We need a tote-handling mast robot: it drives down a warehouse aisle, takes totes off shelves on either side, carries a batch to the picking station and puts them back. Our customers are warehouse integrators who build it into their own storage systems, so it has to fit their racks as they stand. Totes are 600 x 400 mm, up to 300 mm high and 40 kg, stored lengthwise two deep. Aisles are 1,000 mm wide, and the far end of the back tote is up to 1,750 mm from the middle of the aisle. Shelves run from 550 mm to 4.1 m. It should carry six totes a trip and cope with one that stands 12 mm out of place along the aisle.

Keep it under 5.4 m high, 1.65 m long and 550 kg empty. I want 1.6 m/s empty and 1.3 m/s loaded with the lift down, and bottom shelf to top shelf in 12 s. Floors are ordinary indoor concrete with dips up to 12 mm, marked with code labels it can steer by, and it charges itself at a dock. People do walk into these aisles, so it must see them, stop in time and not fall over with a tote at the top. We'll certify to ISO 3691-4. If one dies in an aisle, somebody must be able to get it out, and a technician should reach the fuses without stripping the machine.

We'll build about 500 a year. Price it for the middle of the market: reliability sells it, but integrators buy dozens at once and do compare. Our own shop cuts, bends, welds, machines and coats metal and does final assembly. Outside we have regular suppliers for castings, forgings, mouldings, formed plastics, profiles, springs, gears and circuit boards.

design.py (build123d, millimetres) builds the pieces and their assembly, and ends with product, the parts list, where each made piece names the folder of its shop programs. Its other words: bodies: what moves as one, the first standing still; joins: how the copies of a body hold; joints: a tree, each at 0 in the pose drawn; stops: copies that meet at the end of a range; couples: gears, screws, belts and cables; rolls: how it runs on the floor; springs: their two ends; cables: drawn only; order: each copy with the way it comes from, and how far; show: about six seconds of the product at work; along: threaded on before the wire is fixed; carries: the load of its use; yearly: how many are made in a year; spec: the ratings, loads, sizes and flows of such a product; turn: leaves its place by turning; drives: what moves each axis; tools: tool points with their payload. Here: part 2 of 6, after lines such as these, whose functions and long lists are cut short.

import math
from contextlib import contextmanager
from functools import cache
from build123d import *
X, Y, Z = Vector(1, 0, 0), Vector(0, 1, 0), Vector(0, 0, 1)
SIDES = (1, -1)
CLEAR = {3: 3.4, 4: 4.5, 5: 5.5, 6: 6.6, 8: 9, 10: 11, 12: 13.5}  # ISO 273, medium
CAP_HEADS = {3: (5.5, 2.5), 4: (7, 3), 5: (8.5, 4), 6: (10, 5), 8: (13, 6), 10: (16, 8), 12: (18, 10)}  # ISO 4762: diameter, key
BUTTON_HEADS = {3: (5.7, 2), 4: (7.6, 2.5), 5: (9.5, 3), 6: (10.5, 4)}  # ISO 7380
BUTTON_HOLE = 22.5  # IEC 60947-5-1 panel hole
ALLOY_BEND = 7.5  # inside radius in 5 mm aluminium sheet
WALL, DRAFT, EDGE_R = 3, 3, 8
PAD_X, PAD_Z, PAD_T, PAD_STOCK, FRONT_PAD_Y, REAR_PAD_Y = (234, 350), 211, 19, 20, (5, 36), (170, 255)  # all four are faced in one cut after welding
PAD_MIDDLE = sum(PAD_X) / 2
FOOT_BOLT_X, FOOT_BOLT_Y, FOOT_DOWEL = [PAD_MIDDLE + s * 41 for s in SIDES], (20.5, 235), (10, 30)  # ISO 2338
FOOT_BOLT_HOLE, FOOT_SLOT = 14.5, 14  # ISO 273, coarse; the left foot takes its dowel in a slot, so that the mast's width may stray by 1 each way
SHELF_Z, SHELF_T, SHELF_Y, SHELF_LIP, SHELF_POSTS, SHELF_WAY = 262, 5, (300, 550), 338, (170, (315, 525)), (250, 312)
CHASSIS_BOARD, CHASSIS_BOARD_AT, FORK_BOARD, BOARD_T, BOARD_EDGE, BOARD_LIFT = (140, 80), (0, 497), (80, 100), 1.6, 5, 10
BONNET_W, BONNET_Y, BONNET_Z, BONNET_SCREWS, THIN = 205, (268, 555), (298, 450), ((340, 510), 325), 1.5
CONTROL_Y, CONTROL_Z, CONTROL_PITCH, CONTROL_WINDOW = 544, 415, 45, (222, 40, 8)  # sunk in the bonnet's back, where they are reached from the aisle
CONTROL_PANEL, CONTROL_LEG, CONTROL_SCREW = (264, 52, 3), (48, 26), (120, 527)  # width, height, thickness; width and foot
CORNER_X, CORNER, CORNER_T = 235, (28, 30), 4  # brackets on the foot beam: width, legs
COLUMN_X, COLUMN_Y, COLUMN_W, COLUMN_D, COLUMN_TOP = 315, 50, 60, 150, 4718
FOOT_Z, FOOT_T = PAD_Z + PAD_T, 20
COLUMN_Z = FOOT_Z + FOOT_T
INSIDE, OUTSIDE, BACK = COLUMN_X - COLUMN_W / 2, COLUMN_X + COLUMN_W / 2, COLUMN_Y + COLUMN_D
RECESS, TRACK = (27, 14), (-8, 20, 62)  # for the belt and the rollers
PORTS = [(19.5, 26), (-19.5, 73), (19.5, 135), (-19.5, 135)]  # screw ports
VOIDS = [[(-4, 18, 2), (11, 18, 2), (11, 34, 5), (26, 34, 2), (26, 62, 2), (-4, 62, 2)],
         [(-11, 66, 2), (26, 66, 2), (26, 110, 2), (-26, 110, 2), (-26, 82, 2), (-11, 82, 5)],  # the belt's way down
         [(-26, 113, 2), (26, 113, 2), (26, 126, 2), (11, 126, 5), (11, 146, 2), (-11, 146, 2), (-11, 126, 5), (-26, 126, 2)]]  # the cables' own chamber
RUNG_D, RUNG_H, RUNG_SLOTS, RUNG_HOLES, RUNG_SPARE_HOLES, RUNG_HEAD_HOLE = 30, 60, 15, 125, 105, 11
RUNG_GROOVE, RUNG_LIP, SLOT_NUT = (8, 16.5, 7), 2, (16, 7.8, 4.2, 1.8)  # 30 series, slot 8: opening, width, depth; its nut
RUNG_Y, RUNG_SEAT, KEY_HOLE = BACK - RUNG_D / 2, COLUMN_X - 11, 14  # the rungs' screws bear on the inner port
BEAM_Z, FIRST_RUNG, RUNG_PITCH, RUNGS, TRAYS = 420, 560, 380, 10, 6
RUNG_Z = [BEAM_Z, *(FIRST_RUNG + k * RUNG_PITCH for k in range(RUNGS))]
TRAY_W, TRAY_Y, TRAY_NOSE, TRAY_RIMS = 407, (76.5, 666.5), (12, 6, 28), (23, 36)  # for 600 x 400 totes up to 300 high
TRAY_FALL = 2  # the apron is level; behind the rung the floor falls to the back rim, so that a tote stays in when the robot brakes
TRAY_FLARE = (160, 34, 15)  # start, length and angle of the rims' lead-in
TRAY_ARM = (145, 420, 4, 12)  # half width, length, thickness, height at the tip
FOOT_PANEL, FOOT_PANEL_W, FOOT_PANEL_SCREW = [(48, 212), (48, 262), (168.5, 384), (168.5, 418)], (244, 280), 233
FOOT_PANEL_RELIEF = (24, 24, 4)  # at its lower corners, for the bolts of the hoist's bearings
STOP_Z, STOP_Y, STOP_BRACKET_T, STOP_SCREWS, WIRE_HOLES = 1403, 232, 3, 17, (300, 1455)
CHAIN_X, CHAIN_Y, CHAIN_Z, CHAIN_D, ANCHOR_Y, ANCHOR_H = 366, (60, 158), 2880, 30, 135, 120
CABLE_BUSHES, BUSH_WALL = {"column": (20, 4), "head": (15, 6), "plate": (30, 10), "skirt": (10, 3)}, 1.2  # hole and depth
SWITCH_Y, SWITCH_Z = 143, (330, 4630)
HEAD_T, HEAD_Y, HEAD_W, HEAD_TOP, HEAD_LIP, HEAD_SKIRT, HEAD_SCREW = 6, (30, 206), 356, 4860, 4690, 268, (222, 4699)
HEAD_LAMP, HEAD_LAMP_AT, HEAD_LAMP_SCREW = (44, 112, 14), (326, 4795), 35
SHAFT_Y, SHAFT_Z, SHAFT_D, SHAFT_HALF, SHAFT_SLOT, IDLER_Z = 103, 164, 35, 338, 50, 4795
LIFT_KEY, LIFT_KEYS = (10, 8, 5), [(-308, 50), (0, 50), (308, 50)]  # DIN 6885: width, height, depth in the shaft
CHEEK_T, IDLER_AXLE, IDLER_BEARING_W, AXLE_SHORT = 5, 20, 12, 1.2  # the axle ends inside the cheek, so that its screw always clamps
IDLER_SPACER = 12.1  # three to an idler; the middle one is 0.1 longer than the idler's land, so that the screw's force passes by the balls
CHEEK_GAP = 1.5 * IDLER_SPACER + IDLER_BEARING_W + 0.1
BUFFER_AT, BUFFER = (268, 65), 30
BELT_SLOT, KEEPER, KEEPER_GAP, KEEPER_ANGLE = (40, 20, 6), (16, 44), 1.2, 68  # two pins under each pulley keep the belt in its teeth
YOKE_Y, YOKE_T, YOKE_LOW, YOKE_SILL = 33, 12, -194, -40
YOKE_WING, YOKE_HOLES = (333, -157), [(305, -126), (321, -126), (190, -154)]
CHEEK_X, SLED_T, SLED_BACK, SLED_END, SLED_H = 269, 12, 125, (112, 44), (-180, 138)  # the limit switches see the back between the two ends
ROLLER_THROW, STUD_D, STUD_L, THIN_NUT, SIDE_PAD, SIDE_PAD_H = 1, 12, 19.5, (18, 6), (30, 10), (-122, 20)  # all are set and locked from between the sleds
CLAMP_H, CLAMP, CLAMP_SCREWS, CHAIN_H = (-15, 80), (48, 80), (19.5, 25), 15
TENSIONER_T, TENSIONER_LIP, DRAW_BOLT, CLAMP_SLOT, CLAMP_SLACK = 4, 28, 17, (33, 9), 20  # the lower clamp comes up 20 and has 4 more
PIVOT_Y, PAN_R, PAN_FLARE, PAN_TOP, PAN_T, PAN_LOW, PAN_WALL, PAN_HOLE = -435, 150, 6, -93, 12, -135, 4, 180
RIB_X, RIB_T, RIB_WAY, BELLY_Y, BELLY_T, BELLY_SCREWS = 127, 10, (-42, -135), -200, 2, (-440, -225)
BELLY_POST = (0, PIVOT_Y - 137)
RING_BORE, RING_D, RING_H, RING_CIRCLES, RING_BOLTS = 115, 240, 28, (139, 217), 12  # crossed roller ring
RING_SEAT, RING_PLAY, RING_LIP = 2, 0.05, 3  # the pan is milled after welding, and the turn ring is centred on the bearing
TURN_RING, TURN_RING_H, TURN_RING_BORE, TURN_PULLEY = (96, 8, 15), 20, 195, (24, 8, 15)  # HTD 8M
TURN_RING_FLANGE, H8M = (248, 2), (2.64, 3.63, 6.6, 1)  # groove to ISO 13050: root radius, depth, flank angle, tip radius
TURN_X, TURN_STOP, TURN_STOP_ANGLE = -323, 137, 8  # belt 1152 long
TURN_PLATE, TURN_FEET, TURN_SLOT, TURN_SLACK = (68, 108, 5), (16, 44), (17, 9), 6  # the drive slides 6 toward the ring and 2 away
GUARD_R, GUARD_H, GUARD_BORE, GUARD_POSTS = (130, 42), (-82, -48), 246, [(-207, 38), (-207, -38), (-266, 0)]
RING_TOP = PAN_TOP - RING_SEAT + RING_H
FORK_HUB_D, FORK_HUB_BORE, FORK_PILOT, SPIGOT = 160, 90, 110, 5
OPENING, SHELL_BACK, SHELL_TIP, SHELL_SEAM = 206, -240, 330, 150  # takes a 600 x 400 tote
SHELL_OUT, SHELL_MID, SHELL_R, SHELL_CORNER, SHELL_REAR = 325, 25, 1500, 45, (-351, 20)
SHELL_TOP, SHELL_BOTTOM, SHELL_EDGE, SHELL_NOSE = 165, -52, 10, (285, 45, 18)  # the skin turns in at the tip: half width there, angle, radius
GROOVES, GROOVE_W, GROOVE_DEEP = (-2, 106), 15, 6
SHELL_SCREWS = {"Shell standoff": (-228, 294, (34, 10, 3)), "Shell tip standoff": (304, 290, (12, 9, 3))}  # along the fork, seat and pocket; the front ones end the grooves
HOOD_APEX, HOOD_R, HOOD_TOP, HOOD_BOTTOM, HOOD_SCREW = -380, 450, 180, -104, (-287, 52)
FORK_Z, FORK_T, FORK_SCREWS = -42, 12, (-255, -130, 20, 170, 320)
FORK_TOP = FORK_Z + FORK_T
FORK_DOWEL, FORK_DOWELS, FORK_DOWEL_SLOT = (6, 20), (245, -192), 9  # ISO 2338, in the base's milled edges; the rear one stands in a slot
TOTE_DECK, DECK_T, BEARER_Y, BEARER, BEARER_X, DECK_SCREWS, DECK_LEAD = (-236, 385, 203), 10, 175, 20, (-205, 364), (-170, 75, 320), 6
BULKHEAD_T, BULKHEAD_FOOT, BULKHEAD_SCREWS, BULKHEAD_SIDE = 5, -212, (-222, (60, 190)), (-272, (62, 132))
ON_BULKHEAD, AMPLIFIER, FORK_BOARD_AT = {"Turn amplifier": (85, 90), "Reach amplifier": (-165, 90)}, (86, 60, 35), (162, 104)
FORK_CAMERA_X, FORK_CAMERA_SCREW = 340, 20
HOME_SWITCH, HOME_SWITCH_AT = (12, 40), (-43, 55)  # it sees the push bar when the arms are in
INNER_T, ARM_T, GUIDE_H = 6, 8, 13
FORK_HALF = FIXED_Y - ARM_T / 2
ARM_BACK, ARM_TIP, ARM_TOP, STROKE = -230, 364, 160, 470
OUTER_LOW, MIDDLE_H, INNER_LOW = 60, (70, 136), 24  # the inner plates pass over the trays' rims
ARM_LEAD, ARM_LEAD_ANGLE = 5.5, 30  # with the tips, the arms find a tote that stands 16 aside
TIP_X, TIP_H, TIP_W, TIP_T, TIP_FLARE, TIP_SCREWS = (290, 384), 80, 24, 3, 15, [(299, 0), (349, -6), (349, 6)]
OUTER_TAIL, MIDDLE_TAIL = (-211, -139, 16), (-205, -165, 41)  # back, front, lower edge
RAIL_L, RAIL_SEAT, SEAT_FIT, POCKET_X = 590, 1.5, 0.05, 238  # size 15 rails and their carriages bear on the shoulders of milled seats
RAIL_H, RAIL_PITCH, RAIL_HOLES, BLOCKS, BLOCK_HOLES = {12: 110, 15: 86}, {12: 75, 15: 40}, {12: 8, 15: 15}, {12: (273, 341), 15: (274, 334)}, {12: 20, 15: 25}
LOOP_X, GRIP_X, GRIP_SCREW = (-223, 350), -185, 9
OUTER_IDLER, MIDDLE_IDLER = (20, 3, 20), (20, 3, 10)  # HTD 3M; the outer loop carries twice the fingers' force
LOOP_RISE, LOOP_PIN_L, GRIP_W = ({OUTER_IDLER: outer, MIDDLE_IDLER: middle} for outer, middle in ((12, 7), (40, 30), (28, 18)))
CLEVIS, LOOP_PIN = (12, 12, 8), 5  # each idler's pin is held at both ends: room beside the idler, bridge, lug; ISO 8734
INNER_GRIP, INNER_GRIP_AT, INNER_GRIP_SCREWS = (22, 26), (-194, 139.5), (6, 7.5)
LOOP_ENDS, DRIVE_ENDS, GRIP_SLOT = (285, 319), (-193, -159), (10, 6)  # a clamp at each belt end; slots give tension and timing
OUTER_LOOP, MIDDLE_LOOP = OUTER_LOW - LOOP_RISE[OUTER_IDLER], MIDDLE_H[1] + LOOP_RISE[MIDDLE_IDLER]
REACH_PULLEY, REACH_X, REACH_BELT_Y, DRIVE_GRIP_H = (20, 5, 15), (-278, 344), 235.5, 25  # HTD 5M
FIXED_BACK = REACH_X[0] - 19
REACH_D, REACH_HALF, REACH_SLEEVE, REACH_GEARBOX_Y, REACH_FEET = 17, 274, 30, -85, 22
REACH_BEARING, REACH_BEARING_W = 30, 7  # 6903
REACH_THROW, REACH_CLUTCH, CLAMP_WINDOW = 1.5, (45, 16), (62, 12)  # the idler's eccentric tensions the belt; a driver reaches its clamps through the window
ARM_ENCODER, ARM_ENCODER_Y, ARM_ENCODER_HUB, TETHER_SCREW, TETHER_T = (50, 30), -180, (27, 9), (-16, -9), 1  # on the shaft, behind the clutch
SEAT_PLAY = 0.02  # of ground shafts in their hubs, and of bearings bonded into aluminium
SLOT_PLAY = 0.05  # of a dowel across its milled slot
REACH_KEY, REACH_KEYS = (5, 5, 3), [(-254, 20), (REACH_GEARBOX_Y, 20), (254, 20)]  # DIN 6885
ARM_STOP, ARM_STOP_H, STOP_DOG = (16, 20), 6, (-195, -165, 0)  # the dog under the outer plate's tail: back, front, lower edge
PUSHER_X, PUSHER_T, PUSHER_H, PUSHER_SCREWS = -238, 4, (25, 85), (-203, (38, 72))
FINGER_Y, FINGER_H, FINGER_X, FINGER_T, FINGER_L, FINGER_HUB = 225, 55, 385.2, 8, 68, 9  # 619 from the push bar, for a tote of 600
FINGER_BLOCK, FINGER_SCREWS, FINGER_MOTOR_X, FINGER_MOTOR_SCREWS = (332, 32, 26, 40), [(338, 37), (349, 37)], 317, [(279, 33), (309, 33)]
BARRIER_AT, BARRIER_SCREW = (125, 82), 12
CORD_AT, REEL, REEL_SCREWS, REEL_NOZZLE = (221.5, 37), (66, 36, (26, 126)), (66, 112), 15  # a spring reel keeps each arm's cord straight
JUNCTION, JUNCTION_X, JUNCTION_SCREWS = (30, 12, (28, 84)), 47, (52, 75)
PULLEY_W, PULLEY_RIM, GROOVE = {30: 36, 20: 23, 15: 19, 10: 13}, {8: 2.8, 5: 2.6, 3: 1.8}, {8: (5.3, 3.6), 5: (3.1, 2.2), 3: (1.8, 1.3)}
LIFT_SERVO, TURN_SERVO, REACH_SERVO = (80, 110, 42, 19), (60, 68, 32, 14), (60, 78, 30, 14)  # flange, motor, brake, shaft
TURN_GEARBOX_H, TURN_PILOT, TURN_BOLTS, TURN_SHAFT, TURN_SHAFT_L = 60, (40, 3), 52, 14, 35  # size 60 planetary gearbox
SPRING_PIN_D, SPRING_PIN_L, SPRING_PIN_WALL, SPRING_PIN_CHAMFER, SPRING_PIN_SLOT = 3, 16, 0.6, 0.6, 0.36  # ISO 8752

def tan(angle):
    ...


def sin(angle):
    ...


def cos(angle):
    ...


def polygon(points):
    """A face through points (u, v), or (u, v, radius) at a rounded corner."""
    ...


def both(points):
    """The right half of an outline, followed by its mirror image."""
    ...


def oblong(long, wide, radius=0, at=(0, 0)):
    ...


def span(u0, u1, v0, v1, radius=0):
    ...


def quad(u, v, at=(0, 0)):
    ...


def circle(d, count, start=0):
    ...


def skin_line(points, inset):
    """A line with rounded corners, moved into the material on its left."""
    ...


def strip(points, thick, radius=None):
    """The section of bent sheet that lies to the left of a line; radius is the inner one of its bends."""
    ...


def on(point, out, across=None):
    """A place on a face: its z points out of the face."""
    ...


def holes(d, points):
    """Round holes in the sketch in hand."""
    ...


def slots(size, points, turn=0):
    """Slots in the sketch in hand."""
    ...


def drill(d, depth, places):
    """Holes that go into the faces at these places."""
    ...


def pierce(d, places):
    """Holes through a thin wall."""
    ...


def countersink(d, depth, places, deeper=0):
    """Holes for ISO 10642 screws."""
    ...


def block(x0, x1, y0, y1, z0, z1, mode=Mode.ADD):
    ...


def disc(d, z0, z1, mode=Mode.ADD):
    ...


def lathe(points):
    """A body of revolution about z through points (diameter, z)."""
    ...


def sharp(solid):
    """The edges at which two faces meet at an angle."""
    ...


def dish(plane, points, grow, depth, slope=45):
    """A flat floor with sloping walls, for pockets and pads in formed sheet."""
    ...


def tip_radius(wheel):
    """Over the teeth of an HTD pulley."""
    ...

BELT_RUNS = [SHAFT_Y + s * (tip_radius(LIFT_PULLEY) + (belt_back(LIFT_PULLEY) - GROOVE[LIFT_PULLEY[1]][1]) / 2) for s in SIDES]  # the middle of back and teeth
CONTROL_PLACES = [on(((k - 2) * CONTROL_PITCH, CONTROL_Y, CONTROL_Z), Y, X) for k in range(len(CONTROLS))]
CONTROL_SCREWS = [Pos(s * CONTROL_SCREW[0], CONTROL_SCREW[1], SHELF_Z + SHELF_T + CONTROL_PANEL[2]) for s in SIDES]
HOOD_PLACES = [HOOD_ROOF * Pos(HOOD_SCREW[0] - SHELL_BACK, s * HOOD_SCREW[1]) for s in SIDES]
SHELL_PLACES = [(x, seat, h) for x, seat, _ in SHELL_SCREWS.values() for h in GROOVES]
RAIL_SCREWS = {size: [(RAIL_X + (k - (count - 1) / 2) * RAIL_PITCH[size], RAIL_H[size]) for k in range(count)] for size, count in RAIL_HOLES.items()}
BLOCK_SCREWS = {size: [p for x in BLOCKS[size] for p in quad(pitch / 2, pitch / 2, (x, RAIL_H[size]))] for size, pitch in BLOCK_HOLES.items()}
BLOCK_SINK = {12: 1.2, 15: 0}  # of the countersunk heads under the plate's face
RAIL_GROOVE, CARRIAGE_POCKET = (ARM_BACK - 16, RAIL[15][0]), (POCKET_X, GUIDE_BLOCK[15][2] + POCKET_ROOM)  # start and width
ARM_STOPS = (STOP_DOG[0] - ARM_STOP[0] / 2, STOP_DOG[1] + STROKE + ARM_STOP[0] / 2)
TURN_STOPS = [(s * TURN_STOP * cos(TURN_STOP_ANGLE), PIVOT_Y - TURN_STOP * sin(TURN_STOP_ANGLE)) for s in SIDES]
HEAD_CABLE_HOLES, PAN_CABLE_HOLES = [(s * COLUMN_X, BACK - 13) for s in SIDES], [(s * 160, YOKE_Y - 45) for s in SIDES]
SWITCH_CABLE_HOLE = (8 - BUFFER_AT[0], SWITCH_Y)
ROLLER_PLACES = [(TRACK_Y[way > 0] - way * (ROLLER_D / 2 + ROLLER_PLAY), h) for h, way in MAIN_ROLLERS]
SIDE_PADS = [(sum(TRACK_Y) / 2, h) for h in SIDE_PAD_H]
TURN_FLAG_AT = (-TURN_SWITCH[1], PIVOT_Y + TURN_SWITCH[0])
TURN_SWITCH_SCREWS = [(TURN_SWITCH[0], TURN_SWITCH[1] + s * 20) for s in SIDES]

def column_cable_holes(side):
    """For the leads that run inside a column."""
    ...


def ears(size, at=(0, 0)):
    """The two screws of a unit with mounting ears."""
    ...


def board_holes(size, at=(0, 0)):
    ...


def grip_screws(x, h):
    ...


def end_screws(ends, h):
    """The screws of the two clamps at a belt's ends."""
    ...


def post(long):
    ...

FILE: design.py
@cache
def make_control_panel():
    """On two legs astride the chassis board; it stays wired when the bonnet comes off."""
    (wide, high, thick), (leg, foot), low = CONTROL_PANEL, CONTROL_LEG, SHELF_Z + SHELF_T
    with BuildPart() as panel:
        with BuildSketch(Plane.XZ.offset(-CONTROL_Y)):
            add(polygon(oblong(wide, high, 4, (0, CONTROL_Z))))
        extrude(amount=thick)
        for s in SIDES:
            with BuildSketch(Plane.YZ.offset(s * (wide - leg) / 2)):
                add(strip([(CONTROL_Y - foot, low), (CONTROL_Y, low), (CONTROL_Y, CONTROL_Z)], thick, thick))
            extrude(amount=leg / 2, both=True)
        drill(BUTTON_HOLE, thick, CONTROL_PLACES)
        drill(CLEAR[5], thick, CONTROL_SCREWS)
    return panel.part


@cache
def make_foot_panel():
    narrow, wide = FOOT_PANEL_W
    with BuildPart() as panel:
        with BuildSketch(Plane.YZ):
            add(strip(FOOT_PANEL[::-1], THIN, THIN))
        extrude(amount=wide, both=True)
        (y0, z0), (y1, z1) = FOOT_PANEL[1:3]
        slope = Plane((0, y1, z1), x_dir=X, z_dir=(0, z0 - z1, y1 - y0))
        for s in SIDES:  # the carriage's sleds come down through these notches
            extrude(slope * span(s * 300 - 300 + narrow, s * 300 + 300 - narrow, -300, -14, 8), 60, both=True, mode=Mode.SUBTRACT)
            extrude(Plane.XZ * polygon(oblong(*FOOT_PANEL_RELIEF, (s * narrow, FOOT_PANEL[0][1]))), BACK, both=True, mode=Mode.SUBTRACT)
        drill(CLEAR[6], THIN, [on((s * FOOT_PANEL_SCREW, y1, BEAM_Z - RUNG_SLOTS), -Y) for s in SIDES])
    return panel.part


# Mast

def port_places(side):
    return [(side * (COLUMN_X + u), COLUMN_Y + v) for u, v in PORTS]


def column_section(side):
    """The extrusion, from the middle of its front; side 1 has the roller track toward -x."""
    half, (lip, deep), (floor, near, far) = COLUMN_W / 2, RECESS, TRACK
    rim = [(-half, 0, 2), (-lip, 0, 1), (-lip, deep, 1), (lip, deep, 1), (lip, 0, 1), (half, 0, 2), (half, COLUMN_D, 3), (-half, COLUMN_D, 3),
           (-half, far, 1), (floor, far, 1), (floor, near, 1), (-half, near, 1)]
    with BuildSketch() as section:
        add(polygon([(side * u, v, r) for u, v, r in rim]))
        add([polygon([(side * u, v, r) for u, v, r in void]) for void in VOIDS], mode=Mode.SUBTRACT)
        holes(8.5, [(side * u, v) for u, v in PORTS])
    return section.sketch.face()


def column(side):
    half, high = side * COLUMN_W / 2, COLUMN_TOP - COLUMN_Z
    with BuildPart() as bar:
        extrude(column_section(side), high, dir=Z)
        drill(10, 36, [on((side * u, v, z), way) for u, v in PORTS for z, way in ((0, -Z), (high, Z))])
        for d, depth in ((CLEAR[8], COLUMN_W), (KEY_HOLE, COLUMN_W / 2)):
            drill(d, depth, [on((half, RUNG_Y - COLUMN_Y, z + s * RUNG_SLOTS - COLUMN_Z), side * X) for z in RUNG_Z for s in SIDES])
        pierce(4, [on((half, ANCHOR_Y - COLUMN_Y, CHAIN_Z + h - COLUMN_Z), side * X) for h in (ANCHOR_H - 45, ANCHOR_H - 15)])
        pierce(4, [on((0, COLUMN_D, STOP_Z + s * STOP_SCREWS - COLUMN_Z), Y) for s in SIDES])
        pierce(CABLE_BUSHES["column"][0], [Pos(-side * COLUMN_X, -COLUMN_Y, -COLUMN_Z) * p for p in column_cable_holes(side)])
        if side < 0:
            pierce(4, [on((-half, SWITCH_Y - COLUMN_Y, z + s * 20 - COLUMN_Z), X) for z in SWITCH_Z for s in SIDES])
    return bar.part


@cache
def make_right_column():
    return column(1)


@cache
def make_left_column():
    return column(-1)


def rung_section():
    """A 30 x 60 profile with six grooves of 8."""
    mouth, half, deep = RUNG_GROOVE[0] / 2, RUNG_GROOVE[1] / 2, RUNG_GROOVE[2]
    groove = polygon(both([(mouth, 1), (mouth, -RUNG_LIP, 0.4), (half, -RUNG_LIP, 0.2), (half, 2.4 - deep, 0.5), (half - 2.4, -deep, 0.5)]))
    with BuildSketch() as section:
        RectangleRounded(RUNG_D, RUNG_H, 2)
        add([Pos(u * RUNG_D / 2, v * RUNG_SLOTS) * Rot(0, 0, -90 * u) * groove for u in SIDES for v in SIDES], mode=Mode.SUBTRACT)
        add([Rot(0, 0, a) * Pos(0, RUNG_H / 2) * groove for a in (0, 180)], mode=Mode.SUBTRACT)
        add(polygon(both([(4, -8, 1), (12, -3.5, 1), (12, 3.5, 1), (4, 8, 1)])), mode=Mode.SUBTRACT)
        holes(6.8, [(0, s * RUNG_SLOTS) for s in SIDES])
    return section.sketch.face()


def rung_bolts(half=RUNG_HOLES):
    """The trays' bolts; their heads pass the lips and bear on the rung's core."""
    return [on((x, -RUNG_D / 2, v), -Y) for x, v in quad(half, RUNG_SLOTS)]


@cache
def make_rung():
    with BuildPart() as rung:
        extrude(Plane.YZ * rung_section(), INSIDE, both=True)
        drill(8, 28, [on((s * INSIDE, 0, v * RUNG_SLOTS), s * X) for s in SIDES for v in SIDES])
        drill(CLEAR[6], RUNG_D, rung_bolts() + rung_bolts(RUNG_SPARE_HOLES))
        drill(RUNG_HEAD_HOLE, RUNG_LIP + 1, rung_bolts())
    return rung.part


def mast_foot(side):
    (x0, x1), (y0, fore), (aft, y1) = PAD_X, FRONT_PAD_Y, REAR_PAD_Y
    flip = lambda points: [(side * p[0], *p[1:]) for p in points]
    with BuildPart() as foot:
        with BuildSketch():
            add(polygon(flip([(x0, y0, 5), (x1, y0, 5), (x1, y1, 5), (x0, y1, 5), (x0, aft + 20), (x0 + 14, aft), (x0 + 14, fore + 6), (x0, fore)])))
            add([polygon(flip(oblong(*BELT_SLOT, (COLUMN_X, y)))) for y in BELT_RUNS], mode=Mode.SUBTRACT)
            holes(FOOT_BOLT_HOLE, flip([(x, y) for x in FOOT_BOLT_X for y in FOOT_BOLT_Y]))
            holes(8, flip([BUFFER_AT]))
            if side > 0:
                holes(FOOT_DOWEL[0] + SEAT_PLAY, [(PAD_MIDDLE, FOOT_BOLT_Y[0])])
            else:
                slots((FOOT_SLOT, FOOT_DOWEL[0] + SLOT_PLAY), [(-PAD_MIDDLE, FOOT_BOLT_Y[0])])
        extrude(amount=FOOT_T)
        countersink(10, FOOT_T, [on((*p, 0), -Z) for p in port_places(side)])
    return foot.part


@cache
def make_right_foot():
    return mast_foot(1)


@cache
def make_left_foot():
    return mast_foot(-1)


@cache
def make_tray():
    """From the crease at the rung's back edge, along the floor."""
    (front, back), (nose, drop, lip), (side, stop), half = (y - BACK for y in TRAY_Y), TRAY_NOSE, TRAY_RIMS, TRAY_W / 2
    apron = [tuple(Vector(*p).rotate(Axis.Z, TRAY_FALL))[:2] for p in ((front, -lip), (front, -drop), (front + nose, 0))]
    with BuildPart() as tray:
        with BuildSketch(Plane.YZ):
            add(strip([*apron, (0, 0), (back, 0), (back, stop)], THIN, THIN))
        extrude(amount=half - 2 * THIN, both=True)
        with BuildSketch(Plane.XZ.offset(4 - back)):
            add(strip([(-half, side), (-half, 0), (half, 0), (half, side)], THIN, THIN))
        extrude(amount=back - 12)
        start, long, angle = TRAY_FLARE
        for s in SIDES:
            line = [(s * half, 20), (s * half, start - BACK), (s * (half + long * sin(angle)), start - BACK - long * cos(angle))]
            with BuildSketch(Plane.XY.offset(4 * THIN)):
                add(strip(line[::-s], THIN, THIN))
            extrude(amount=side - 4 * THIN)
    return tray.part


def tray_bracket(side):
    half, long, thick, tip = TRAY_ARM
    top = RUNG_H / 2
    with BuildPart() as bracket:
        with BuildSketch():
            add(strip([(side * (half - RUNG_H), 0), (side * half, 0), (side * half, long)][::side], thick, thick))
        extrude(amount=top, both=True)
        fall = long * tan(TRAY_FALL)
        for edge in ([(0, top), (long, top - fall), (long, top)], [(40, -top), (long, -top), (long, top - fall - tip)]):
            extrude(Plane.YZ * polygon(edge), half, both=True, mode=Mode.SUBTRACT)
        drill(CLEAR[6], thick, [on((side * RUNG_HOLES, 0, v * RUNG_SLOTS), -Y) for v in SIDES])
    return bracket.part


@cache
def make_right_tray_bracket():
    return tray_bracket(1)


@cache
def make_left_tray_bracket():
    return tray_bracket(-1)


@cache
def make_stop_bracket():
    half = COLUMN_W / 2
    with BuildPart() as bracket:
        with BuildSketch():
            add(strip([(-12, 0), (half, 0), (half, STOP_Y - BACK + 24)], STOP_BRACKET_T, STOP_BRACKET_T))
        extrude(amount=28, both=True)
        drill(CLEAR[4], STOP_BRACKET_T, [on((0, 0, s * STOP_SCREWS), -Y) for s in SIDES])
        drill(BUTTON_HOLE, STOP_BRACKET_T, [on((half, STOP_Y - BACK, 0), X)])
    return bracket.part


def chain_anchor(side):
    back = CHAIN_Y[1] + CHAIN_D / 2 + 3
    line = [(side * x, y) for x, y in ((CHAIN_X - OUTSIDE + 20, back), (0, back), (0, ANCHOR_Y - 12))]
    with BuildPart() as anchor:
        with BuildSketch():
            add(strip(line[::side], 3, 3))
        extrude(amount=ANCHOR_H)
        drill(CLEAR[4], 3, [on((0, ANCHOR_Y, ANCHOR_H - h), -side * X) for h in (15, 45)])
        drill(CLEAR[5], 3, [on((side * (CHAIN_X - OUTSIDE), back, h), Y) for h in (15, 45)])
    return anchor.part


@cache
def make_right_chain_anchor():
    return chain_anchor(1)


@cache
def make_left_chain_anchor():
    return chain_anchor(-1)


@cache
def make_head_plate():
    front, back, bend = HEAD_Y[0] + THIN, HEAD_Y[1] - THIN, 8
    low = HEAD_LIP - COLUMN_TOP - 2
    with BuildPart() as plate:
        with BuildSketch(Plane.YZ):
            add(strip([(back, low), (back, HEAD_T), (front, HEAD_T), (front, low)], HEAD_T, bend))
        extrude(amount=HEAD_SKIRT - 30, both=True)
        with BuildSketch():
            add([span(s * 300 - 53, s * 300 + 53, front + 4, back - 4, 4) for s in SIDES])
            add(span(-300, 300, front + bend + HEAD_T, back - bend - HEAD_T))
            add([polygon(oblong(*BELT_SLOT, (s * COLUMN_X, y))) for s in SIDES for y in BELT_RUNS], mode=Mode.SUBTRACT)
            holes(CLEAR[10], port_places(1) + port_places(-1))
            holes(CABLE_BUSHES["head"][0], [*HEAD_CABLE_HOLES, SWITCH_CABLE_HOLE])
            holes(CLEAR[8], [(s * BUFFER_AT[0], BUFFER_AT[1]) for s in SIDES])
        extrude(amount=HEAD_T)
        drill(4, HEAD_T, [on((s * HEAD_SCREW[0], y, HEAD_SCREW[1] - COLUMN_TOP), way) for s in SIDES for y, way in ((front, -Y), (back, Y))])
    return plate.part


@cache
def make_idler_cheek():
    low = COLUMN_TOP + HEAD_T - IDLER_Z
    with BuildPart() as cheek:
        with BuildSketch(Plane.YZ):
            add(polygon(both([(20, low), (26, 26, 20)])))
            holes(IDLER_AXLE + 0.3, [(0, 0)])
        extrude(amount=CHEEK_T / 2, both=True)
    return cheek.part


@cache
def make_idler_axle():
    long, d = 2 * (CHEEK_GAP + CHEEK_T) - AXLE_SHORT, IDLER_AXLE - 0.02
    with BuildPart() as axle:
        lathe([(0, 3), (27, 3), (28, 2.5), (28, 0), (d, 0), (d, 0.5 - long), (d - 1, -long), (0, -long)])
        drill(8, 24, [on((0, 0, -long), -Z)])
    return axle.part


@cache
def make_idler_spacer():
    with BuildPart() as spacer:
        disc(26, 0, IDLER_SPACER)
        disc(IDLER_AXLE + 0.2, 0, IDLER_SPACER, Mode.SUBTRACT)
    return spacer.part


@cache
def make_head_cover():
    (front, back), bend = HEAD_Y, 2 * THIN
    lip, low = HEAD_LIP - HEAD_TOP, COLUMN_TOP + 2 - HEAD_TOP
    with BuildPart() as cover:
        with BuildSketch(Plane.YZ):
            add(strip([(back, 0), (front, 0), (front, lip)], THIN, THIN))
        extrude(amount=HEAD_W - bend, both=True)
        with BuildSketch(Plane.XZ.offset(-back)):
            add(strip([(HEAD_W, low), (HEAD_W, 0), (-HEAD_W, 0), (-HEAD_W, low)], THIN, THIN))
        extrude(amount=back - front - bend - 1)
        for s in SIDES:
            notch = [(s * x, z) for x, z in ((HEAD_SKIRT - 6, lip), (HEAD_W, lip), (HEAD_W, low), (HEAD_SKIRT, low))]
            extrude(Plane.XZ * polygon(notch), back, both=True, mode=Mode.SUBTRACT)
        drill(CLEAR[4], THIN, [on((s * HEAD_SCREW[0], front, HEAD_SCREW[1] - HEAD_TOP), -Y) for s in SIDES])
        drill(CLEAR[4], THIN, [on((x, front, z - HEAD_TOP), -Y) for x, z in quad(HEAD_LAMP_AT[0], HEAD_LAMP_SCREW, (0, HEAD_LAMP_AT[1]))])
        drill(11, THIN, [on((s * HEAD_LAMP_AT[0], front, HEAD_LAMP_AT[1] - HEAD_TOP), -Y) for s in SIDES])
    return cover.part


@cache
def make_head_back():
    lip, low = HEAD_LIP - HEAD_TOP, COLUMN_TOP + 2 - HEAD_TOP
    with BuildPart() as back:
        with BuildSketch(Plane.XZ):
            add(polygon(both([(HEAD_SKIRT - 6, lip), (HEAD_SKIRT, low), (HEAD_W - THIN, low), (HEAD_W - THIN, -THIN, THIN)])))
            holes(CLEAR[4], [(s * HEAD_SCREW[0], HEAD_SCREW[1] - HEAD_TOP) for s in SIDES])
        extrude(amount=THIN)
    return back.part


def keyed_shaft(d, half, key, seats):
    """Along x, with the keyways on top."""
    wide, _, deep = key
    with BuildPart() as shaft:
        Cylinder((d - SEAT_PLAY) / 2, 2 * half, rotation=(0, 90, 0))
        chamfer(shaft.edges().filter_by(GeomType.CIRCLE), 0.25)
        with BuildSketch(Plane.XY.offset(d / 2 - deep)):
            for x, long in seats:
                with Locations((x, 0)):
                    SlotOverall(long, wide)
        extrude(amount=deep, mode=Mode.SUBTRACT)
    return shaft.part


@cache
def make_lift_shaft():
    return keyed_shaft(SHAFT_D, SHAFT_HALF, LIFT_KEY, LIFT_KEYS)


# Carriage

@cache
def make_yoke():
    low, ear, (wing, tip) = min(CLAMP_H) - 65, CHAIN_X + 20, YOKE_WING
    with BuildPart() as yoke:
        with BuildSketch(Plane.XZ):
            add(polygon(both([(INSIDE, YOKE_LOW, 10), (INSIDE, tip, 8), (wing, tip, 4), (wing, low, 8), (OUTSIDE + 6, low, 8), (OUTSIDE + 6, CHAIN_H - 32, 6), (ear, CHAIN_H - 32, 6),
                              (ear, CHAIN_H + 32, 6), (OUTSIDE, CHAIN_H + 32, 6), (OUTSIDE, SLED_H[1], 8), (CHEEK_X, SLED_H[1]), (CHEEK_X, YOKE_SILL, 20)])))
            holes(CLEAR[6], [(s * x, h) for s in SIDES for x, h in YOKE_HOLES])
            lower, upper = ([p for s in SIDES for p in quad(*CLAMP_SCREWS, (s * COLUMN_X, h))] for h in CLAMP_H)
            slots(CLAMP_SLOT, [(x, h + (CLAMP_SLOT[0] - CLAMP_SLOT[1]) / 2 - CLAMP_SLACK) for x, h in lower], 90)
            holes(CLEAR[5], upper + quad(CHAIN_X, 15, (0, CHAIN_H)))
        extrude(amount=-YOKE_T)
    return yoke.part


@cache
def make_tensioner():
    """On the yoke's front, one at each end of a lift belt; a bolt through their lips draws the ends together."""
    wide, half = CLAMP[0], CLAMP[1] / 2
    with BuildPart() as angle:
        with BuildSketch(Plane.YZ):
            add(strip([(-half, 0), (half, 0), (half, TENSIONER_LIP)], TENSIONER_T, TENSIONER_T))
        extrude(amount=wide / 2, both=True)
        drill(CLEAR[5], TENSIONER_T, [(*p, TENSIONER_T) for p in quad(*CLAMP_SCREWS)])
        drill(CLEAR[6], TENSIONER_T, [on((0, half, DRAW_BOLT), Y)])
    return angle.part


@cache
def make_sled():
    (low, top), (end, step), front = SLED_H, SLED_END, YOKE_Y + YOKE_T
    with BuildPart() as sled:
        with BuildSketch(Plane.YZ):
            add(polygon([(front, low), (end, low, 10), (end, low + step, 2), (SLED_BACK, low + step, 5), (SLED_BACK, top - step, 5), (end, top - step, 2), (end, top, 10), (front, top)]))
            holes(STUD_D + 0.03, [(y, h + ROLLER_THROW) for y, h in ROLLER_PLACES])
            holes(STUD_D, SIDE_PADS)
        extrude(amount=SLED_T / 2, both=True)
    return sled.part


def pan_line(end=YOKE_Y):
    """Round the nose of the bracket that carries the fork."""
    apex = PIVOT_Y - PAN_R / sin(PAN_FLARE)
    half = (end - apex) * tan(PAN_FLARE)
    return [(-half, end), (0, apex, PAN_R), (half, end)]


@cache
def make_pan_top():
    with BuildPart() as top:
        with BuildSketch():
            add(polygon(pan_line()))
            with Locations((0, PIVOT_Y)):
                holes(PAN_HOLE, [(0, 0)])
                holes(8, circle(RING_CIRCLES[1], RING_BOLTS, 15))
            holes(8, [*TURN_STOPS, TURN_FLAG_AT])
            holes(CABLE_BUSHES["plate"][0], PAN_CABLE_HOLES)
        extrude(amount=-PAN_T)
        drill(RING_D + RING_PLAY, RING_SEAT, [(0, PIVOT_Y, 0)])
    return top.part


@cache
def make_pan_wall():
    with BuildPart() as wall:
        with BuildSketch():
            add(strip(pan_line(YOKE_Y - 1), PAN_WALL))
        extrude(amount=PAN_TOP - PAN_T - PAN_LOW)
    return wall.part


@cache
def make_pan_rib():
    top, nose = PAN_TOP - PAN_T, BELLY_SCREWS[0] - 25
    with BuildPart() as rib:
        with BuildSketch(Plane.YZ):
            add(polygon([(nose, PAN_LOW), (BELLY_Y + 10, PAN_LOW, 10), (YOKE_Y, YOKE_LOW + 10), (YOKE_Y, top), (nose, top)]))
            holes(CABLE_BUSHES["plate"][0], [RIB_WAY])
        extrude(amount=RIB_T / 2, both=True)
        drill(5, 16, [on((0, y, PAN_LOW), -Z) for y in BELLY_SCREWS])
    return rib.part


@cache
def make_belly_plate():
    with BuildPart() as plate:
        with BuildSketch():
            add(polygon(pan_line(BELLY_Y)))
            holes(CLEAR[5], [BELLY_POST, *((s * RIB_X, y) for s in SIDES for y in BELLY_SCREWS)])
        extrude(amount=-BELLY_T)
    return plate.part


@cache
def make_belly_post():
    return post(PAN_TOP - PAN_T - PAN_LOW)


def toothed(wheel):
    """The section of a bought HTD pulley."""
    radius, (wide, deep) = tip_radius(wheel), GROOVE[wheel[1]]
    with BuildSketch() as section:
        Circle(radius)
        with PolarLocations(radius - deep + wide, wheel[0]):
            SlotOverall(2 * wide, wide, mode=Mode.SUBTRACT)
    return section.sketch


def turn_ring_section():
    radius, (root, deep, flank, tip) = tip_radius(TURN_RING), H8M
    apex = radius - deep + root - root / sin(flank)
    mouth = (radius + 1 - apex) * tan(flank)
    with BuildSketch() as section:
        Circle(radius)
        with PolarLocations(0, TURN_RING[0]):
            add(polygon([(radius + 1, mouth), (apex, 0, root), (radius + 1, -mouth)]), mode=Mode.SUBTRACT)
        fillet(section.vertices().filter_by(lambda v: math.hypot(v.X, v.Y) > radius - 0.01), tip)
    return section.sketch


@cache
def make_turn_ring():
    with BuildPart() as ring:
        extrude(turn_ring_section(), TURN_RING_H)
        disc(TURN_RING_FLANGE[0], -RING_LIP, TURN_RING_FLANGE[1])
        pilot = RING_D + RING_PLAY
        with BuildPart(mode=Mode.SUBTRACT):
            lathe([(0, -RING_LIP), (pilot + 1, -RING_LIP), (pilot, 0.5 - RING_LIP), (pilot, 0), (TURN_RING_BORE, 0), (TURN_RING_BORE, TURN_RING_H), (0, TURN_RING_H)])
        with Locations(*((*p, TURN_RING_H) for p in circle(RING_CIRCLES[1], RING_BOLTS, 15))):
            CounterBoreHole(CLEAR[8] / 2, 7, 9)
    return ring.part


@cache
def make_fork_hub():
    high, lower, upper = FORK_Z - RING_TOP, RING_BORE - 0.05, FORK_PILOT - 0.3
    with BuildPart() as hub:
        lathe([(FORK_HUB_BORE + 2, -SPIGOT), (lower - 2, -SPIGOT), (lower, 1 - SPIGOT), (lower, 0), (FORK_HUB_D, 0), (FORK_HUB_D, high), (upper, high), (upper, high + SPIGOT - 1),
               (upper - 2, high + SPIGOT), (FORK_HUB_BORE + 2, high + SPIGOT), (FORK_HUB_BORE, high + SPIGOT - 1), (FORK_HUB_BORE, 1 - SPIGOT)])
        drill(CLEAR[8], high, [(*p, high) for p in circle(RING_CIRCLES[0], RING_BOLTS)])
    return hub.part

# Fork

@cache
def make_fork_base():
    notch = TURN_SERVO[0] / 2 + 1  # the turn drive slides in from behind
    half = [(ARM_TIP, FORK_HALF), (FIXED_BACK, FORK_HALF), (TURN_X - 2, 140, 20), (TURN_X - 40, 60, 10), (TURN_X - 40, notch, 3), (TURN_X + TURN_SLACK + notch, notch, notch - 1)]
    with BuildPart() as base:
        with BuildSketch():
            add(polygon([*half, *((p[0], -p[1], *p[2:]) for p in reversed(half))]))
            add([span(165, 300, -140, 140, 20), span(-195, -105, -140, 140, 20)], mode=Mode.SUBTRACT)
            holes(FORK_PILOT, [(0, 0)])
            holes(CLEAR[8], circle(RING_CIRCLES[0], RING_BOLTS))
            slots(TURN_SLOT, quad(*TURN_FEET, (TURN_X + TURN_SLACK - (TURN_SLOT[0] - TURN_SLOT[1]) / 2, 0)))
            holes(4, [*GUARD_POSTS, *TURN_SWITCH_SCREWS, (REACH_X[0] + TETHER_SCREW[0], ARM_ENCODER_Y + TETHER_SCREW[1])])
            holes(8, [(TURN_STOP, 0)])
            holes(CLEAR[5], quad(REACH_FEET, REACH_FEET, (REACH_X[0], REACH_GEARBOX_Y)))
            holes(CLEAR[4], [(FORK_CAMERA_X, s * FORK_CAMERA_SCREW) for s in SIDES])
            holes(5, [(x, s * BEARER_Y) for x in DECK_SCREWS for s in SIDES] + [(BULKHEAD_SCREWS[0], s * y) for y in BULKHEAD_SCREWS[1] for s in SIDES])
        extrude(amount=FORK_T)
        drill(5, 18, [on((x, s * FORK_HALF, FORK_T / 2), s * Y) for x in FORK_SCREWS for s in SIDES])
        drill(FORK_DOWEL[0], FORK_DOWEL[1] - ARM_T + 2, [on((x, s * FORK_HALF, FORK_T / 2), s * Y) for x in FORK_DOWELS for s in SIDES])
    return base.part


@cache
def make_turn_plate():
    """Under the fork's base; the turn gearbox stands on it."""
    long, wide, thick = TURN_PLATE
    with BuildPart() as plate:
        with BuildSketch():
            RectangleRounded(long, wide, 6)
            holes(TURN_PILOT[0] + 0.3, [(0, 0)])
            holes(5, quad(*TURN_FEET))
        extrude(amount=-thick)
        countersink(5, thick, [on((*p, -thick), -Z) for p in circle(TURN_BOLTS, 4, 45)])
    return plate.part


def guard_line():
    """Round the turn pulley, and on past both places where the belt meets the ring."""
    large, small = GUARD_R
    angle = math.degrees(math.asin((large - small) / -TURN_X))
    shoulder = -large * tan(angle / 2)
    return [(12, large), (shoulder, large, large), (-large / sin(angle), 0, small), (shoulder, -large, large), (12, -large)]


@cache
def make_guard_wall():
    with BuildPart() as wall:
        with BuildSketch():
            add(strip(guard_line(), THIN))
        extrude(amount=GUARD_H[1] - GUARD_H[0])
    return wall.part


@cache
def make_guard_floor():
    with BuildPart() as floor:
        with BuildSketch():
            add(polygon(guard_line()))
            add(span(0, GUARD_R[0], -GUARD_BORE / 2, GUARD_BORE / 2), mode=Mode.SUBTRACT)
            holes(GUARD_BORE, [(0, 0)])
            holes(CLEAR[4], GUARD_POSTS)
        extrude(amount=-THIN)
    return floor.part


@cache
def make_bulkhead():
    back, bend, tail = SHELL_BACK - BULKHEAD_T, BULKHEAD_T + ALLOY_BEND, HOOD_SCREW[0] - 16
    under = lambda x: HOOD_TOP + (x - SHELL_BACK) * tan(DRAFT) - (WALL + BULKHEAD_T) / cos(DRAFT)
    low, high = BULKHEAD_SIDE[1][0] - 17, BULKHEAD_SIDE[1][1] + 17
    with BuildPart() as wall:
        with BuildSketch(Plane.XZ):
            add(strip([(tail, under(tail)), (back, under(back)), (back, FORK_TOP), (BULKHEAD_FOOT, FORK_TOP)], BULKHEAD_T, ALLOY_BEND))
        extrude(amount=FORK_HALF - bend, both=True)
        with BuildSketch(Plane.XY.offset(low)):
            add(strip([(BULKHEAD_SIDE[0] - 12, -FORK_HALF), (SHELL_BACK, -FORK_HALF), (SHELL_BACK, FORK_HALF), (BULKHEAD_SIDE[0] - 12, FORK_HALF)], BULKHEAD_T, ALLOY_BEND))
        extrude(amount=high - low)
        with BuildSketch(Plane.YZ):  # room for the shells, the reach belts and the cables
            add([span(s * 220 - 90, s * 220 + 90, ARM_TOP, 200) for s in SIDES])
            add([span(s * 268 - 45, s * 268 + 45, FORK_Z, 22, 5) for s in SIDES])
            add(span(-30, 30, FORK_Z, -8, 5))
        extrude(amount=tail - 5, mode=Mode.SUBTRACT)
        pierce(REEL_NOZZLE, [on((back, s * CORD_AT[0], CORD_AT[1]), -X) for s in SIDES])
        pierce(CLEAR[4], [on((back, s * CORD_AT[0], h), -X) for s in SIDES for h in REEL_SCREWS])
        pierce(HOME_SWITCH[0], [on((back, *HOME_SWITCH_AT), -X)])
        drill(CLEAR[5], BULKHEAD_T, [(BULKHEAD_SCREWS[0], s * y, FORK_TOP + BULKHEAD_T) for y in BULKHEAD_SCREWS[1] for s in SIDES])
        drill(4, BULKHEAD_T, [on((BULKHEAD_SIDE[0], s * FORK_HALF, h), s * Y) for h in BULKHEAD_SIDE[1] for s in SIDES])
        drill(4, BULKHEAD_T, [on((back, y, h), -X) for at in ON_BULKHEAD.values() for h, y in ears(AMPLIFIER, at[::-1])])
        drill(3, BULKHEAD_T, [on((back, y, h), -X) for y, h in board_holes(FORK_BOARD, FORK_BOARD_AT)])
        pierce(4, [p * Pos(0, 0, -WALL) for p in HOOD_PLACES])
    return wall.part


@cache
def make_deck_bearer():
    with BuildPart() as bearer:
        block(*BEARER_X, -BEARER / 2, BEARER / 2, 0, BEARER)
        drill(CLEAR[5], BEARER, [(x, 0, BEARER) for x in DECK_SCREWS])
    return bearer.part


@cache
def make_tote_deck():
    back, tip, half = TOTE_DECK
    with BuildPart() as deck:
        block(back, tip, -half, half, -DECK_T, 0)
        chamfer(deck.edges().filter_by(Axis.Y).group_by(Axis.Z)[-1].sort_by(Axis.X)[-1], DECK_LEAD)
        countersink(5, DECK_T, [(x, s * BEARER_Y, 0) for x in DECK_SCREWS for s in SIDES])
    return deck.part


def seat_outline(start, wide):
    """Open at the tip."""
    return polygon(oblong(ARM_TIP + 16 - start, wide + SEAT_FIT, 6.5, ((start + ARM_TIP + 16) / 2, RAIL_H[15])))


def rail_groove(side):
    """In a stage's outer face."""
    extrude(Plane.XZ.offset(-side * ARM_T / 2) * seat_outline(*RAIL_GROOVE), RAIL_SEAT, both=True, mode=Mode.SUBTRACT)


def carriage_pocket(side):
    """In a plate's inner face."""
    extrude(Plane.XZ.offset(side * ARM_T / 2) * seat_outline(*CARRIAGE_POCKET), RAIL_SEAT, both=True, mode=Mode.SUBTRACT)


def carriage_screws(side, size):
    """Sunk in a stage's outer face, because the carriages of the next plate outward pass over them."""
    countersink(3, ARM_T, [on((x, side * ARM_T / 2, h), side * Y) for x, h in BLOCK_SCREWS[size]], BLOCK_SINK[size])


def fixed_plate(side):
    with BuildPart() as plate:
        with BuildSketch(Plane.XZ):
            add(span(FIXED_BACK, ARM_TIP, FORK_Z, ARM_TOP, 6))
            holes(REACH_BEARING + SEAT_PLAY, [(REACH_X[0], 0)])
            holes(STUD_D + 0.03, [(REACH_X[1], REACH_THROW)])
            holes(CLEAR[5], [(x, FORK_Z + FORK_T / 2) for x in FORK_SCREWS])
            holes(FORK_DOWEL[0] + SEAT_PLAY, [(FORK_DOWELS[0], FORK_Z + FORK_T / 2)])
            slots((FORK_DOWEL_SLOT, FORK_DOWEL[0] + SLOT_PLAY), [(FORK_DOWELS[1], FORK_Z + FORK_T / 2)])
            holes(8, [(x, ARM_STOP_H) for x in ARM_STOPS])
            holes(CLEAR[4], [(BULKHEAD_SIDE[0], h) for h in BULKHEAD_SIDE[1]])
            holes(4, [(x, h) for x, _, h in SHELL_PLACES])
            holes(CLEAR[3], BLOCK_SCREWS[15])
            slots(GRIP_SLOT, end_screws(LOOP_ENDS, OUTER_LOOP))
            slots(CLAMP_WINDOW, [(sum(DRIVE_ENDS) / 2, DRIVE_GRIP_H)])
        extrude(amount=ARM_T / 2, both=True)
        carriage_pocket(side)
    return plate.part


@cache
def make_left_fixed_plate():
    return fixed_plate(1)


@cache
def make_right_fixed_plate():
    return fixed_plate(-1)


def stage_outline(low, top, tail, edge, up, idler):
    """A sliding plate with its tail, and a clevis for an idler at each end of one edge."""
    (back, front, foot), (room, bridge, lug) = tail, CLEVIS
    gap, rim = edge + up * 2 * LOOP_RISE[idler], edge + up * (2 * LOOP_RISE[idler] + lug)
    with BuildSketch(mode=Mode.PRIVATE) as outline:
        add(polygon([(ARM_BACK, low, 1), (back, low), (back, foot, 2), (front, foot, 2), (front, low, 4), (ARM_TIP, low, 1), (ARM_TIP, top, 1), (ARM_BACK, top, 1)]))
        for x, end, inward in zip(LOOP_X, (ARM_BACK, ARM_TIP), SIDES):
            near, far = x + inward * room, x + inward * (room + bridge)
            add(polygon([(near, edge), (near, gap), (end, gap, 1), (end, rim, 2), (far, rim, 4), (far, edge)]))
    return outline.sketch


def loop_pins(edge, up, idler):
    """Where the idlers' pins go in."""
    return [on((x, 0, edge + up * (2 * LOOP_RISE[idler] + CLEVIS[2])), up * Z) for x in LOOP_X]


def outer_plate(side):
    with BuildPart() as plate:
        with BuildSketch(Plane.XZ):
            add(stage_outline(OUTER_LOW, ARM_TOP, OUTER_TAIL, OUTER_LOW, -1, OUTER_IDLER))
            add(span(*STOP_DOG, OUTER_LOW, 2))
            holes(3, RAIL_SCREWS[15])
            slots(GRIP_SLOT, end_screws(LOOP_ENDS, MIDDLE_LOOP) + end_screws(DRIVE_ENDS, DRIVE_GRIP_H))
        extrude(amount=ARM_T / 2, both=True)
        rail_groove(side)
        carriage_pocket(side)
        carriage_screws(side, 15)
        drill(LOOP_PIN + SEAT_PLAY, LOOP_PIN_L[OUTER_IDLER] + 0.5, loop_pins(OUTER_LOW, -1, OUTER_IDLER))
    return plate.part


@cache
def make_left_outer_plate():
    return outer_plate(1)


@cache
def make_right_outer_plate():
    return outer_plate(-1)


def middle_plate(side):
    with BuildPart() as plate:
        with BuildSketch(Plane.XZ):
            add(stage_outline(*MIDDLE_H, MIDDLE_TAIL, MIDDLE_H[1], 1, MIDDLE_IDLER))
            holes(3, RAIL_SCREWS[15])
            holes(CLEAR[4], grip_screws(GRIP_X, OUTER_LOOP))
        extrude(amount=ARM_T / 2, both=True)
        rail_groove(side)
        carriage_screws(side, 12)
        drill(LOOP_PIN + SEAT_PLAY, LOOP_PIN_L[MIDDLE_IDLER] + 0.5, loop_pins(MIDDLE_H[1], 1, MIDDLE_IDLER))
    return plate.part


@cache
def make_left_middle_plate():
    return middle_plate(1)


@cache
def make_right_middle_plate():
    return middle_plate(-1)


def tip_screws():
    return [(x, TIP_H + v) for x, v in TIP_SCREWS]


def inner_plate(side):
    """Nothing stands out of the face toward the tote, and its tip has a lead-in."""
    face = -side * INNER_T / 2
    with BuildPart() as plate:
        with BuildSketch(Plane.XZ):
            add(span(ARM_TIP - RAIL_L, ARM_TIP, INNER_LOW, ARM_TOP, 6))
            holes(3, RAIL_SCREWS[12])
            holes(10.5, [BARRIER_AT])
        extrude(amount=INNER_T / 2, both=True)
        extrude(polygon([(ARM_TIP - ARM_LEAD / tan(ARM_LEAD_ANGLE), face), (ARM_TIP, face), (ARM_TIP, face + side * ARM_LEAD)]), ARM_TOP, dir=Z, mode=Mode.SUBTRACT)
        countersink(3, INNER_T, [on((BARRIER_AT[0] + s * BARRIER_SCREW, face, BARRIER_AT[1]), -side * Y) for s in SIDES])
        screws = FINGER_SCREWS + FINGER_MOTOR_SCREWS + tip_screws() + quad(*INNER_GRIP_SCREWS, INNER_GRIP_AT)
        screws += [(PUSHER_SCREWS[0], h) for h in PUSHER_SCREWS[1]] + [(JUNCTION_X, h) for h in JUNCTION_SCREWS]
        countersink(4, INNER_T, [on((x, face, h), -side * Y) for x, h in screws])
    return plate.part


@cache
def make_left_inner_plate():
    return inner_plate(1)


@cache
def make_right_inner_plate():
    return inner_plate(-1)


@cache
def make_arm_tip():
    """On the back of the inner plate; it flares out just behind the finger."""
    start, end = TIP_X
    with BuildPart() as tip:
        with BuildSketch():
            add(strip([(start, 0), (ARM_TIP, 0), (end, (end - ARM_TIP) * tan(TIP_FLARE))], TIP_T, TIP_T))
        extrude(amount=TIP_W / 2, both=True)
        drill(4, TIP_T, [on((x, TIP_T, v), Y) for x, v in TIP_SCREWS])
    return tip.part


@cache
def make_push_bar():
    half, end = OPENING + INNER_T + PUSHER_T, PUSHER_SCREWS[0] + 12
    with BuildPart() as bar:
        with BuildSketch(Plane.XY.offset(PUSHER_H[0])):
            add(strip([(end, half), (PUSHER_X, half), (PUSHER_X, -half), (end, -half)], PUSHER_T, PUSHER_T))
        extrude(amount=PUSHER_H[1] - PUSHER_H[0])
        drill(4, PUSHER_T, [on((PUSHER_SCREWS[0], s * half, h), s * Y) for h in PUSHER_SCREWS[1] for s in SIDES])
    return bar.part


@cache
def make_reach_shaft():
    return keyed_shaft(REACH_D, REACH_HALF, REACH_KEY, REACH_KEYS)


@cache
def make_finger_block():
    x, long, wide, high = FINGER_BLOCK
    with BuildPart() as bearing:
        block(0, long, -wide / 2, wide / 2, 12 - high, 12)
        drill(12, long, [on((0, 0, 0), -X)])
        drill(4, wide, [on((u - x, wide / 2, h - FINGER_H), Y) for u, h in FINGER_SCREWS])
    return bearing.part


@cache
def make_finger_shaft():
    head, neck = FINGER_MOTOR_X + 2 - FINGER_X, FINGER_BLOCK[0] - 1.2 - FINGER_X
    with BuildPart() as shaft:
        lathe([(0, head), (15, head), (16, head + 0.5), (16, neck), (9.96, neck), (9.96, 0), (7.98, 0), (7.98, FINGER_T - 0.5), (6.98, FINGER_T), (0, FINGER_T)])
        drill(6, 9, [on((0, 0, head), -Z)])
        drill(3, 7, [on((8, 0, head + 4), X)])
        drill(SPRING_PIN_D, 10, [on((0, 5, FINGER_T / 2), Y)])
    return shaft.part


@cache
def make_finger():
    with BuildPart() as finger:
        with BuildSketch():
            add(polygon([(-FINGER_HUB, -FINGER_HUB, 8.5), (FINGER_L + 7, -6.5, 6), (FINGER_L + 7, 6.5, 6), (-FINGER_HUB, FINGER_HUB, 8.5)]))
            holes(8, [(0, 0)])
        extrude(amount=FINGER_T)
        drill(SPRING_PIN_D, 20, [on((0, 10, FINGER_T / 2), Y)])
    return finger.part


def shell_skin(inset, rim=SHELL_SEAM, past=0):
    """Outside (inset 0) or inside of the fork's left shell."""
    centre = (SHELL_MID, SHELL_OUT - SHELL_R)
    (rear, lean), tip, axis = SHELL_REAR, SHELL_TIP + past + inset, Axis((*centre, 0), Z)
    back = lambda y: (rear + inset / cos(lean) + (y - SHELL_SEAM) * tan(lean), y)
    half, slant, blend = SHELL_NOSE
    nose = lambda x: (x, half - inset / cos(slant) + (SHELL_TIP - x) * tan(slant))
    lip, floor = GROOVE_W / 2 + GROOVE_DEEP, SHELL_R - GROOVE_DEEP
    flanks = skin_line([(SHELL_R, -lip - 6), (SHELL_R, -lip, 12), (floor, -GROOVE_W / 2, 2), (floor, GROOVE_W / 2, 2), (SHELL_R, lip, 12), (SHELL_R, lip + 6)], inset)
    groove = Plane.YZ * polygon([*flanks, (SHELL_R + 5, lip + 6), (SHELL_R + 5, -lip - 6)])
    with BuildPart() as skin:
        with BuildSketch() as plan:
            add(polygon([back(rim - inset), (tip + 10, rim - inset), nose(tip + 10), nose(SHELL_TIP - 100), back(400)]))
            with Locations(centre):
                Circle(SHELL_R - inset, mode=Mode.INTERSECT)
            fillet(plan.vertices().filter_by(lambda v: v.X < 0 and v.Y > OPENING), SHELL_CORNER - inset)
            fillet(plan.vertices().filter_by(lambda v: 0 < v.X < tip), blend - inset)
        extrude(amount=250, both=True)
        for level, way in ((SHELL_TOP, 1), (SHELL_BOTTOM, -1)):
            split(bisect_by=Plane((0, SHELL_OUT, level), z_dir=(0, sin(DRAFT), way * cos(DRAFT))).offset(-inset), keep=Keep.BOTTOM)
        fillet([e for e in sharp(skin.part) if e.center().Y > rim + 1 and e.center().X < tip], SHELL_EDGE - inset)
        split(bisect_by=Plane.YZ.offset(tip), keep=Keep.BOTTOM)
        add([Solid.revolve((Pos(*centre, h) * groove).rotate(axis, -20), 40, axis) for h in GROOVES], mode=Mode.SUBTRACT)
        add([dish(Plane((x, y - inset, h), x_dir=X, z_dir=Y), oblong(*pocket), inset, 18) for x, y, pocket in SHELL_SCREWS.values() for h in GROOVES], mode=Mode.SUBTRACT)
    return skin.part


@cache
def make_left_shell():
    with BuildPart() as shell:
        add(shell_skin(0))
        add(shell_skin(WALL), mode=Mode.SUBTRACT)
        block(SHELL_BACK, SHELL_TIP + 10, SHELL_SEAM - 10, OPENING, -200, 200, Mode.SUBTRACT)
        pierce(CLEAR[4], [on(p, Y) for p in SHELL_PLACES])
    return shell.part


@cache
def make_right_shell():
    with BuildPart() as shell:
        add(mirror(make_left_shell(), Plane.XZ, mode=Mode.PRIVATE))
    return shell.part


def hood_skin(inset, past=0):
    """Outside (inset 0) or inside of the hood that closes the fork's rear."""
    half = SHELL_SEAM - 0.5 + past + inset
    with BuildPart() as skin:
        with BuildSketch():
            add(span(HOOD_APEX - 10, SHELL_BACK + past + inset, -half, half))
            with Locations(Pos(HOOD_APEX + HOOD_R, 0)):
                Circle(HOOD_R - inset, mode=Mode.INTERSECT)
        extrude(amount=250, both=True)
        for level, way in ((HOOD_TOP, 1), (HOOD_BOTTOM, -1)):
            split(bisect_by=Plane((SHELL_BACK, 0, level), z_dir=(-sin(DRAFT), 0, way * cos(DRAFT))).offset(-inset), keep=Keep.BOTTOM)
        fillet([e for e in sharp(skin.part) if abs(e.center().Y) < half - 1 and e.center().X < SHELL_BACK - 20], SHELL_EDGE + 4 - inset)
    return skin.part


@cache
def make_fork_hood():
    with BuildPart() as hood:
        add(hood_skin(0))
        add(hood_skin(WALL), mode=Mode.SUBTRACT)
        pierce(CLEAR[4], HOOD_PLACES)
    return hood.part


# Boards

def bare_board(size):
    with BuildPart() as board:
        with BuildSketch():
            Rectangle(*size)
            holes(3.2, board_holes(size))
        extrude(amount=BOARD_T)
    return board.part


@cache
def make_chassis_board():
    return bare_board(CHASSIS_BOARD)


@cache
def make_fork_board():
    return bare_board(FORK_BOARD)


# Bought: fasteners

def hexagon(across, z0, z1, mode=Mode.ADD):
    extrude(Plane.XY.offset(z0) * polygon(circle(across / cos(30), 6)), z1 - z0, mode=mode)


def square(size, z0, z1):
    """The cross-section of a servo: a square with its corners rounded."""
    extrude(Plane.XY.offset(z0) * polygon(oblong(size, size, size / 8)), z1 - z0)


@cache
def make_cap_screw(d, long):
    head, key = CAP_HEADS[d]
    with BuildPart() as screw:
        lathe([(0, -long), (d, -long), (d, 0), (head, 0), (head, 0.9 * d), (head - 0.2 * d, d), (0, d)])
        hexagon(key, 0.45 * d, d, Mode.SUBTRACT)
    return screw.part


@cache
def make_button_screw(d, long):
    (head, key), high = BUTTON_HEADS[d], 0.55 * d
    with BuildPart() as screw:
        lathe([(0, -long), (d, -long), (d, 0), (head, 0), (head, 0.15 * high), (0.82 * head, 0.6 * high), (0.45 * head, high), (0, high)])
        hexagon(key, 0.3 * high, high, Mode.SUBTRACT)
    return screw.part


@cache
def make_collar_screw(d, long, collar, thick):
    """A button screw on a flange or a captive washer; long is what stands out below it."""
    with BuildPart() as screw:
        add(Pos(0, 0, thick) * make_button_screw(d, long + thick))
        disc(collar, 0, thick)
    return screw.part


@cache
def make_nut(d, across, high):
    with BuildPart() as nut:
        hexagon(across, 0, high)
        disc(d, 0, high, Mode.SUBTRACT)
    return nut.part


@cache
def make_sunk_screw(d, long):
    with BuildPart() as screw:
        lathe([(0, -long), (d, -long), (d, -0.62 * d), (2.24 * d, 0), (0, 0)])
        hexagon(0.6 * d, -0.4 * d, 0, Mode.SUBTRACT)
    return screw.part


@cache
def make_set_screw(d, long):
    with BuildPart() as screw:
        lathe([(0, -long), (0.8 * d, -long), (d, 0.1 * d - long), (d, 0), (0, 0)])
        hexagon(d / 2, -0.4 * long, 0, Mode.SUBTRACT)
    return screw.part


@cache
def make_flange_bolt(long):
    with BuildPart() as bolt:
        lathe([(0, -long), (6, -long), (6, 0), (14.2, 0), (14.2, 1.1), (9, 2.4), (0, 2.4)])
        hexagon(10, 1, 6.6)
    return bolt.part


@cache
def make_flange_nut():
    with BuildPart() as nut:
        lathe([(0, 0), (14.2, 0), (14.2, 1.1), (9, 2.4), (0, 2.4)])
        hexagon(10, 1, 6)
        disc(6, 0, 6, Mode.SUBTRACT)
    return nut.part


@cache
def make_slot_nut():
    """From the face that bears on the groove's lips; the groove runs along x."""
    long, wide, thick, bevel = SLOT_NUT
    with BuildPart() as nut:
        extrude(Plane.YZ * polygon(both([(wide / 2, RUNG_LIP - 0.4), (wide / 2, 0), (long / 2, 0), (long / 2, bevel - thick), (long / 2 - bevel, -thick)])), long / 2, both=True)
        disc(6, -thick, RUNG_LIP, Mode.SUBTRACT)
    return nut.part


@cache
def make_corner_bracket():
    """From its outer corner; one leg runs toward -y and the other up."""
    wide, leg = CORNER
    with BuildPart() as bracket:
        extrude(Plane.YZ * polygon([(0, 0), (0, leg), (-CORNER_T, leg), (-leg, CORNER_T), (-leg, 0)]), wide / 2, both=True)
        block(3 - wide / 2, wide / 2 - 3, -leg, -CORNER_T, CORNER_T, leg, Mode.SUBTRACT)
        drill(CLEAR[6], CORNER_T, corner_screws())
    return bracket.part
